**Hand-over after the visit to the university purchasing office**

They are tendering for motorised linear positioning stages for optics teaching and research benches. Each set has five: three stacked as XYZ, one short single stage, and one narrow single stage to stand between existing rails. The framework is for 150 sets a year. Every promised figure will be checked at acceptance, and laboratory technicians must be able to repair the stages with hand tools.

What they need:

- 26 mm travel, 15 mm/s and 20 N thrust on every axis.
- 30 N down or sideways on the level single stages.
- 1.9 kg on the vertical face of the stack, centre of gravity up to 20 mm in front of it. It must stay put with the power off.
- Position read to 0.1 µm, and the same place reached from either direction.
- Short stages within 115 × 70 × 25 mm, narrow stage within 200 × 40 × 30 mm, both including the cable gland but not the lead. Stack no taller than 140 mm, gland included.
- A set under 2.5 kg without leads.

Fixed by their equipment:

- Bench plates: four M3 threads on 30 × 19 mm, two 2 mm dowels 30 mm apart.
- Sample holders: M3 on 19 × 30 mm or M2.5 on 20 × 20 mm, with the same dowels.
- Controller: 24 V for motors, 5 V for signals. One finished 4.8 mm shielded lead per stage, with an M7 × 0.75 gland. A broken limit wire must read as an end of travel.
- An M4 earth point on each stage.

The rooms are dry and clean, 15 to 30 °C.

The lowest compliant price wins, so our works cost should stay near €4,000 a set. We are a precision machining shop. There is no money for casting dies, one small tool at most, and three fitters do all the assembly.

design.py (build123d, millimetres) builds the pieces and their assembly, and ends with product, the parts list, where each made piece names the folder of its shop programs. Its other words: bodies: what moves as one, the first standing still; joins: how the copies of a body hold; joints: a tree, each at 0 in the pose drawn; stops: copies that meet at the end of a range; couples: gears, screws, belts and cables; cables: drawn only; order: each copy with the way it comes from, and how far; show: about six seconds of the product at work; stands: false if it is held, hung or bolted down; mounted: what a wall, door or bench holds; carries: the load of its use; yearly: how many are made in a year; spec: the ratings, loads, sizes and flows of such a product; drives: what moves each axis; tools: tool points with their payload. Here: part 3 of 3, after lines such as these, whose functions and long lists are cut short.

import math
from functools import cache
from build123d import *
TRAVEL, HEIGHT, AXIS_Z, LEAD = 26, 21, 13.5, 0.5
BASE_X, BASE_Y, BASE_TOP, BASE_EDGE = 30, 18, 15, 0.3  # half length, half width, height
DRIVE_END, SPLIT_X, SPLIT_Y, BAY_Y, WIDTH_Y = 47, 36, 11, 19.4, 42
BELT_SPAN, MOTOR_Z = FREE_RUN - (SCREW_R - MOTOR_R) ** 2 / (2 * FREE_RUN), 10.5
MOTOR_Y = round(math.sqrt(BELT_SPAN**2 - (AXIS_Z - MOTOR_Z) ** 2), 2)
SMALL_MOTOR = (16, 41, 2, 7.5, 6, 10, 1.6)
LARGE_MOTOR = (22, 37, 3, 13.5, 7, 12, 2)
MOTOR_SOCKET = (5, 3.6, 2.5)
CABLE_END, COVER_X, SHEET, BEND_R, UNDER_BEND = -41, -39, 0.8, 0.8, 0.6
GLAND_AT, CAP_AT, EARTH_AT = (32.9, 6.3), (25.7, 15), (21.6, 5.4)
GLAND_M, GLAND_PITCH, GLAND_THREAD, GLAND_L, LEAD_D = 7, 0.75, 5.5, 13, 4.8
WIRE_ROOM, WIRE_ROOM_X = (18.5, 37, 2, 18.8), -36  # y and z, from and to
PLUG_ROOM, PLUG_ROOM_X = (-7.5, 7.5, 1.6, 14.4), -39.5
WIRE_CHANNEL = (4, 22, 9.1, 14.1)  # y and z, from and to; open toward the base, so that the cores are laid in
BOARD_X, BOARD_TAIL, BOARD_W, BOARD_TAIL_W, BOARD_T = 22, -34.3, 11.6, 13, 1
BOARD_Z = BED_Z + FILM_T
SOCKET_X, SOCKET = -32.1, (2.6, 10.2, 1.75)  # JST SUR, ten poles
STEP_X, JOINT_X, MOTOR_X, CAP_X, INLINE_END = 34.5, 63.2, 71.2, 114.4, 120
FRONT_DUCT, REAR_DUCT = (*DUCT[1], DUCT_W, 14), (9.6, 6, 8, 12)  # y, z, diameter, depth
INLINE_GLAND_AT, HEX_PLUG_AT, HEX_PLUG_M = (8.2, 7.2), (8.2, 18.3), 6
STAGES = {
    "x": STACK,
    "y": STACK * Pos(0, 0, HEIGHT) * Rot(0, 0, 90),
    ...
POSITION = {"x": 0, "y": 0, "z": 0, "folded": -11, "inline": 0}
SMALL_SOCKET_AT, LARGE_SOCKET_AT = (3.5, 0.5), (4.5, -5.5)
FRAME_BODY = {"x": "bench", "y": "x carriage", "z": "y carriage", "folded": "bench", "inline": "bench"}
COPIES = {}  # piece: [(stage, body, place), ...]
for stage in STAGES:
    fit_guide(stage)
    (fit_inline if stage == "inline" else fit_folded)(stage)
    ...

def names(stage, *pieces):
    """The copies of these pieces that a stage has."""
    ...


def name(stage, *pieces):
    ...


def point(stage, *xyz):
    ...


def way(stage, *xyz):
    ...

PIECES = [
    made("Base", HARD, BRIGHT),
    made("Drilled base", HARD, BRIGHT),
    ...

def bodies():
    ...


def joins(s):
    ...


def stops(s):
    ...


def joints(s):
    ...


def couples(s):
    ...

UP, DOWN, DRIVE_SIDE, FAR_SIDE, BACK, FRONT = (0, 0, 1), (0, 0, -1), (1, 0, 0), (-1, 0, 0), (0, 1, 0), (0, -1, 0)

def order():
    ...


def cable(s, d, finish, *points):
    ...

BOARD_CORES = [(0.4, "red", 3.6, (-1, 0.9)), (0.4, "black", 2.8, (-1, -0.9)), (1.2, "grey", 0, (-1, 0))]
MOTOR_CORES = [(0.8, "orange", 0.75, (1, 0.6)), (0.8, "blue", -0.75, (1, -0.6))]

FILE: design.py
def cables(s):
    """The lead, and its cores from the gland to the plugs of board and motor."""
    z, plug_x = BOARD_Z + BOARD_T + SOCKET[2] / 2, SOCKET_X + SOCKET[0] / 2 - 3.6
    if s == "inline":
        (y0, z0), wall, out, side = INLINE_GLAND_AT, INLINE_END, DRIVE_SIDE, -1
        motor = (MOTOR_X + LARGE_MOTOR[1] + MOTOR_SOCKET[2] + 1, -LARGE_SOCKET_AT[1], AXIS_Z - LARGE_SOCKET_AT[0])
        away = ((wall + GLAND_L + 45, y0, 4), out)
        joint = [((x, *FRONT_DUCT[:2]), out) for x in (JOINT_X - 2, MOTOR_X + 2)]
        duct = [((48, 4, 4.8), (1, 0.7, 0)), *joint, ((80, 14, 5.5), out), ((102, 13.6, 6), (1, -0.1, 0))]
    else:
        (y0, z0), wall, out, side = GLAND_AT, CABLE_END, FAR_SIDE, 1
        motor = (SPLIT_X - SMALL_MOTOR[1] - MOTOR_SOCKET[2] - 1, MOTOR_Y + SMALL_SOCKET_AT[1], MOTOR_Z - SMALL_SOCKET_AT[0])
        reach, dy, dz = {"x": (100, 6, -3.7), "y": (30, 0, -1), "z": (40, 3, 1), "folded": (22, 0.5, 0)}[s]
        away = ((wall - GLAND_L - reach, y0 + dy, z0 + dz), (-1, dy / 40, 0))
        channel = [(((WIRE_ROOM_X - BASE_X) / 2, y, sum(WIRE_CHANNEL[2:]) / 2), BACK) for y in (PLUG_ROOM[1], WIRE_ROOM[0])]
        duct = [((-38, 1.5, 9.4), (0.2, 0.7, 1)), *channel, ((-28, 24.5, 10.4), (1, 0.7, -0.3)), ((-26.5, 29, 8), (-0.5, 1, -0.4))]
    in_gland = lambda u, v: [((wall + side * depth, y0 + side * u, z0 + v), out) for depth in (GLAND_THREAD + (2.5 if side > 0 else 0), 0)]
    found = [cable(s, LEAD_D, "black rubber", ((wall, y0, z0), out), ((wall - side * (GLAND_L + 2), y0, z0), out), away)]
    for d, colour, pole, (u, v) in BOARD_CORES:
        strand = [((x, y, level + v), heading) for (x, y, level), heading in duct]
        found.append(cable(s, d, f"{colour} plastic", ((side * plug_x, side * pole, z), out), *strand, *in_gland(u, v)))
    for d, colour, pole, (u, v) in MOTOR_CORES:
        found.append(cable(s, d, f"{colour} plastic", ((*motor[:2], motor[2] + pole), out), *in_gland(u, v)))
    return found


def each(function):
    return [item for s in STAGES for item in function(s)]


# At a thread friction of 0.17, 20 N ask 9.4 mN m of the inline motor, and through the 12:16 belt 7.8 of a folded stage's;
# 30 N ask 13.8 and 11.5. Under such loads the locked second nut lifts off its flank and doesn't drag. 15 mm/s are 1800 rpm of the screw.
THRUST, PEAK, SPEED, LOAD = 20, 30, 15, 30  # N, N, mm/s, N
LEVEL_KG, UPRIGHT_KG = 3, 1.9  # upright, payload and carriage stay under the thrust

product = {
    "name": "Compact linear stages, 26 mm travel: XYZ stack, folded stage and inline stage",
    "yearly": 150,  # sets of five stages
    "pieces": {piece: entry for entries in PIECES for piece, entry in entries.items() if piece in COPIES},
    "bodies": bodies(),
    "joins": each(joins),
    "joints": each(joints),
    "stops": each(stops),
    "couples": each(couples),
    "drives": [{"joint": s, "by": names(s, "Motor", "Motor rotor", "Inline motor", "Inline rotor"), "rated": THRUST, "peak": PEAK, "speed": SPEED, "brake": False} for s in STAGES],
    "tools": [{"on": name(s, "Carriage"), "at": point(s, POSITION[s], 0, HEIGHT), "payload_kg": kg} for s, kg in (("z", UPRIGHT_KG), ("folded", LEVEL_KG), ("inline", LEVEL_KG)) if s in STAGES],
    "carries": [{"on": names(s, "Carriage"), "newtons": LOAD, "way": way(s, *push)} for s in ("folded", "inline") if s in STAGES for push in (DOWN, BACK)],
    # Each stage has one shielded lead of 0.5 m with an HD D-sub 26 plug; only its first length is drawn
    # It comes finished, with gland and plugs. The plugs pass the gland's tapped hole (6.25) and the ducts end first: 3 x 1.2 and 4 x 2.6.
    # Motor rail: 24 V from the controller's bridge, 0.4 A rated and 0.6 A peak, by two cores (orange, blue) to the motor's plug.
    # Logic rail: 5 V 0.15 A from the controller, by two cores (red, black) to the board's plug. A bundle of seven (grey) takes
    # back the encoder's A and B at RS-422 levels, and the normally closed outputs of both limits and the reference,
    # so a broken core reads as a limit. All five leads are wired alike: the inline stage's board and motor both lie the other
    # way round, so on every stage motor, count, limits and reference take the way from the cable as plus.
    # The controller's stop circuit cuts the motor rail; the screw locks itself, so there is no brake.
    # The shield ends in the gland, and the protective earth on the M4 screw; screws on bare seats bond blocks, base and housings.
    "cables": each(cables),
    "order": order(),
    "show": [
        {"move": {s: v for s, v in move.items() if s in STAGES}, "seconds": 1.5}
        for move in (
            {"x": 13, "y": -13, "z": -13, "folded": 11, "inline": 13},
            {"x": 0, "y": 9, "z": 9, "folded": 24, "inline": -9},
            {"x": -13, "y": 13, "z": -9, "folded": 8, "inline": -13},
            {"x": 0, "y": 0, "z": 0, "folded": 0, "inline": 0},
        )
    ],
    "stands": False,
    "mounted": [name(s, "Base", "Drilled base") for s in STAGES if FRAME_BODY[s] == "bench"],
    "spec": {"grams": 2100, "volts": 24},  # five stages of 0.4 kg and the bracket
}
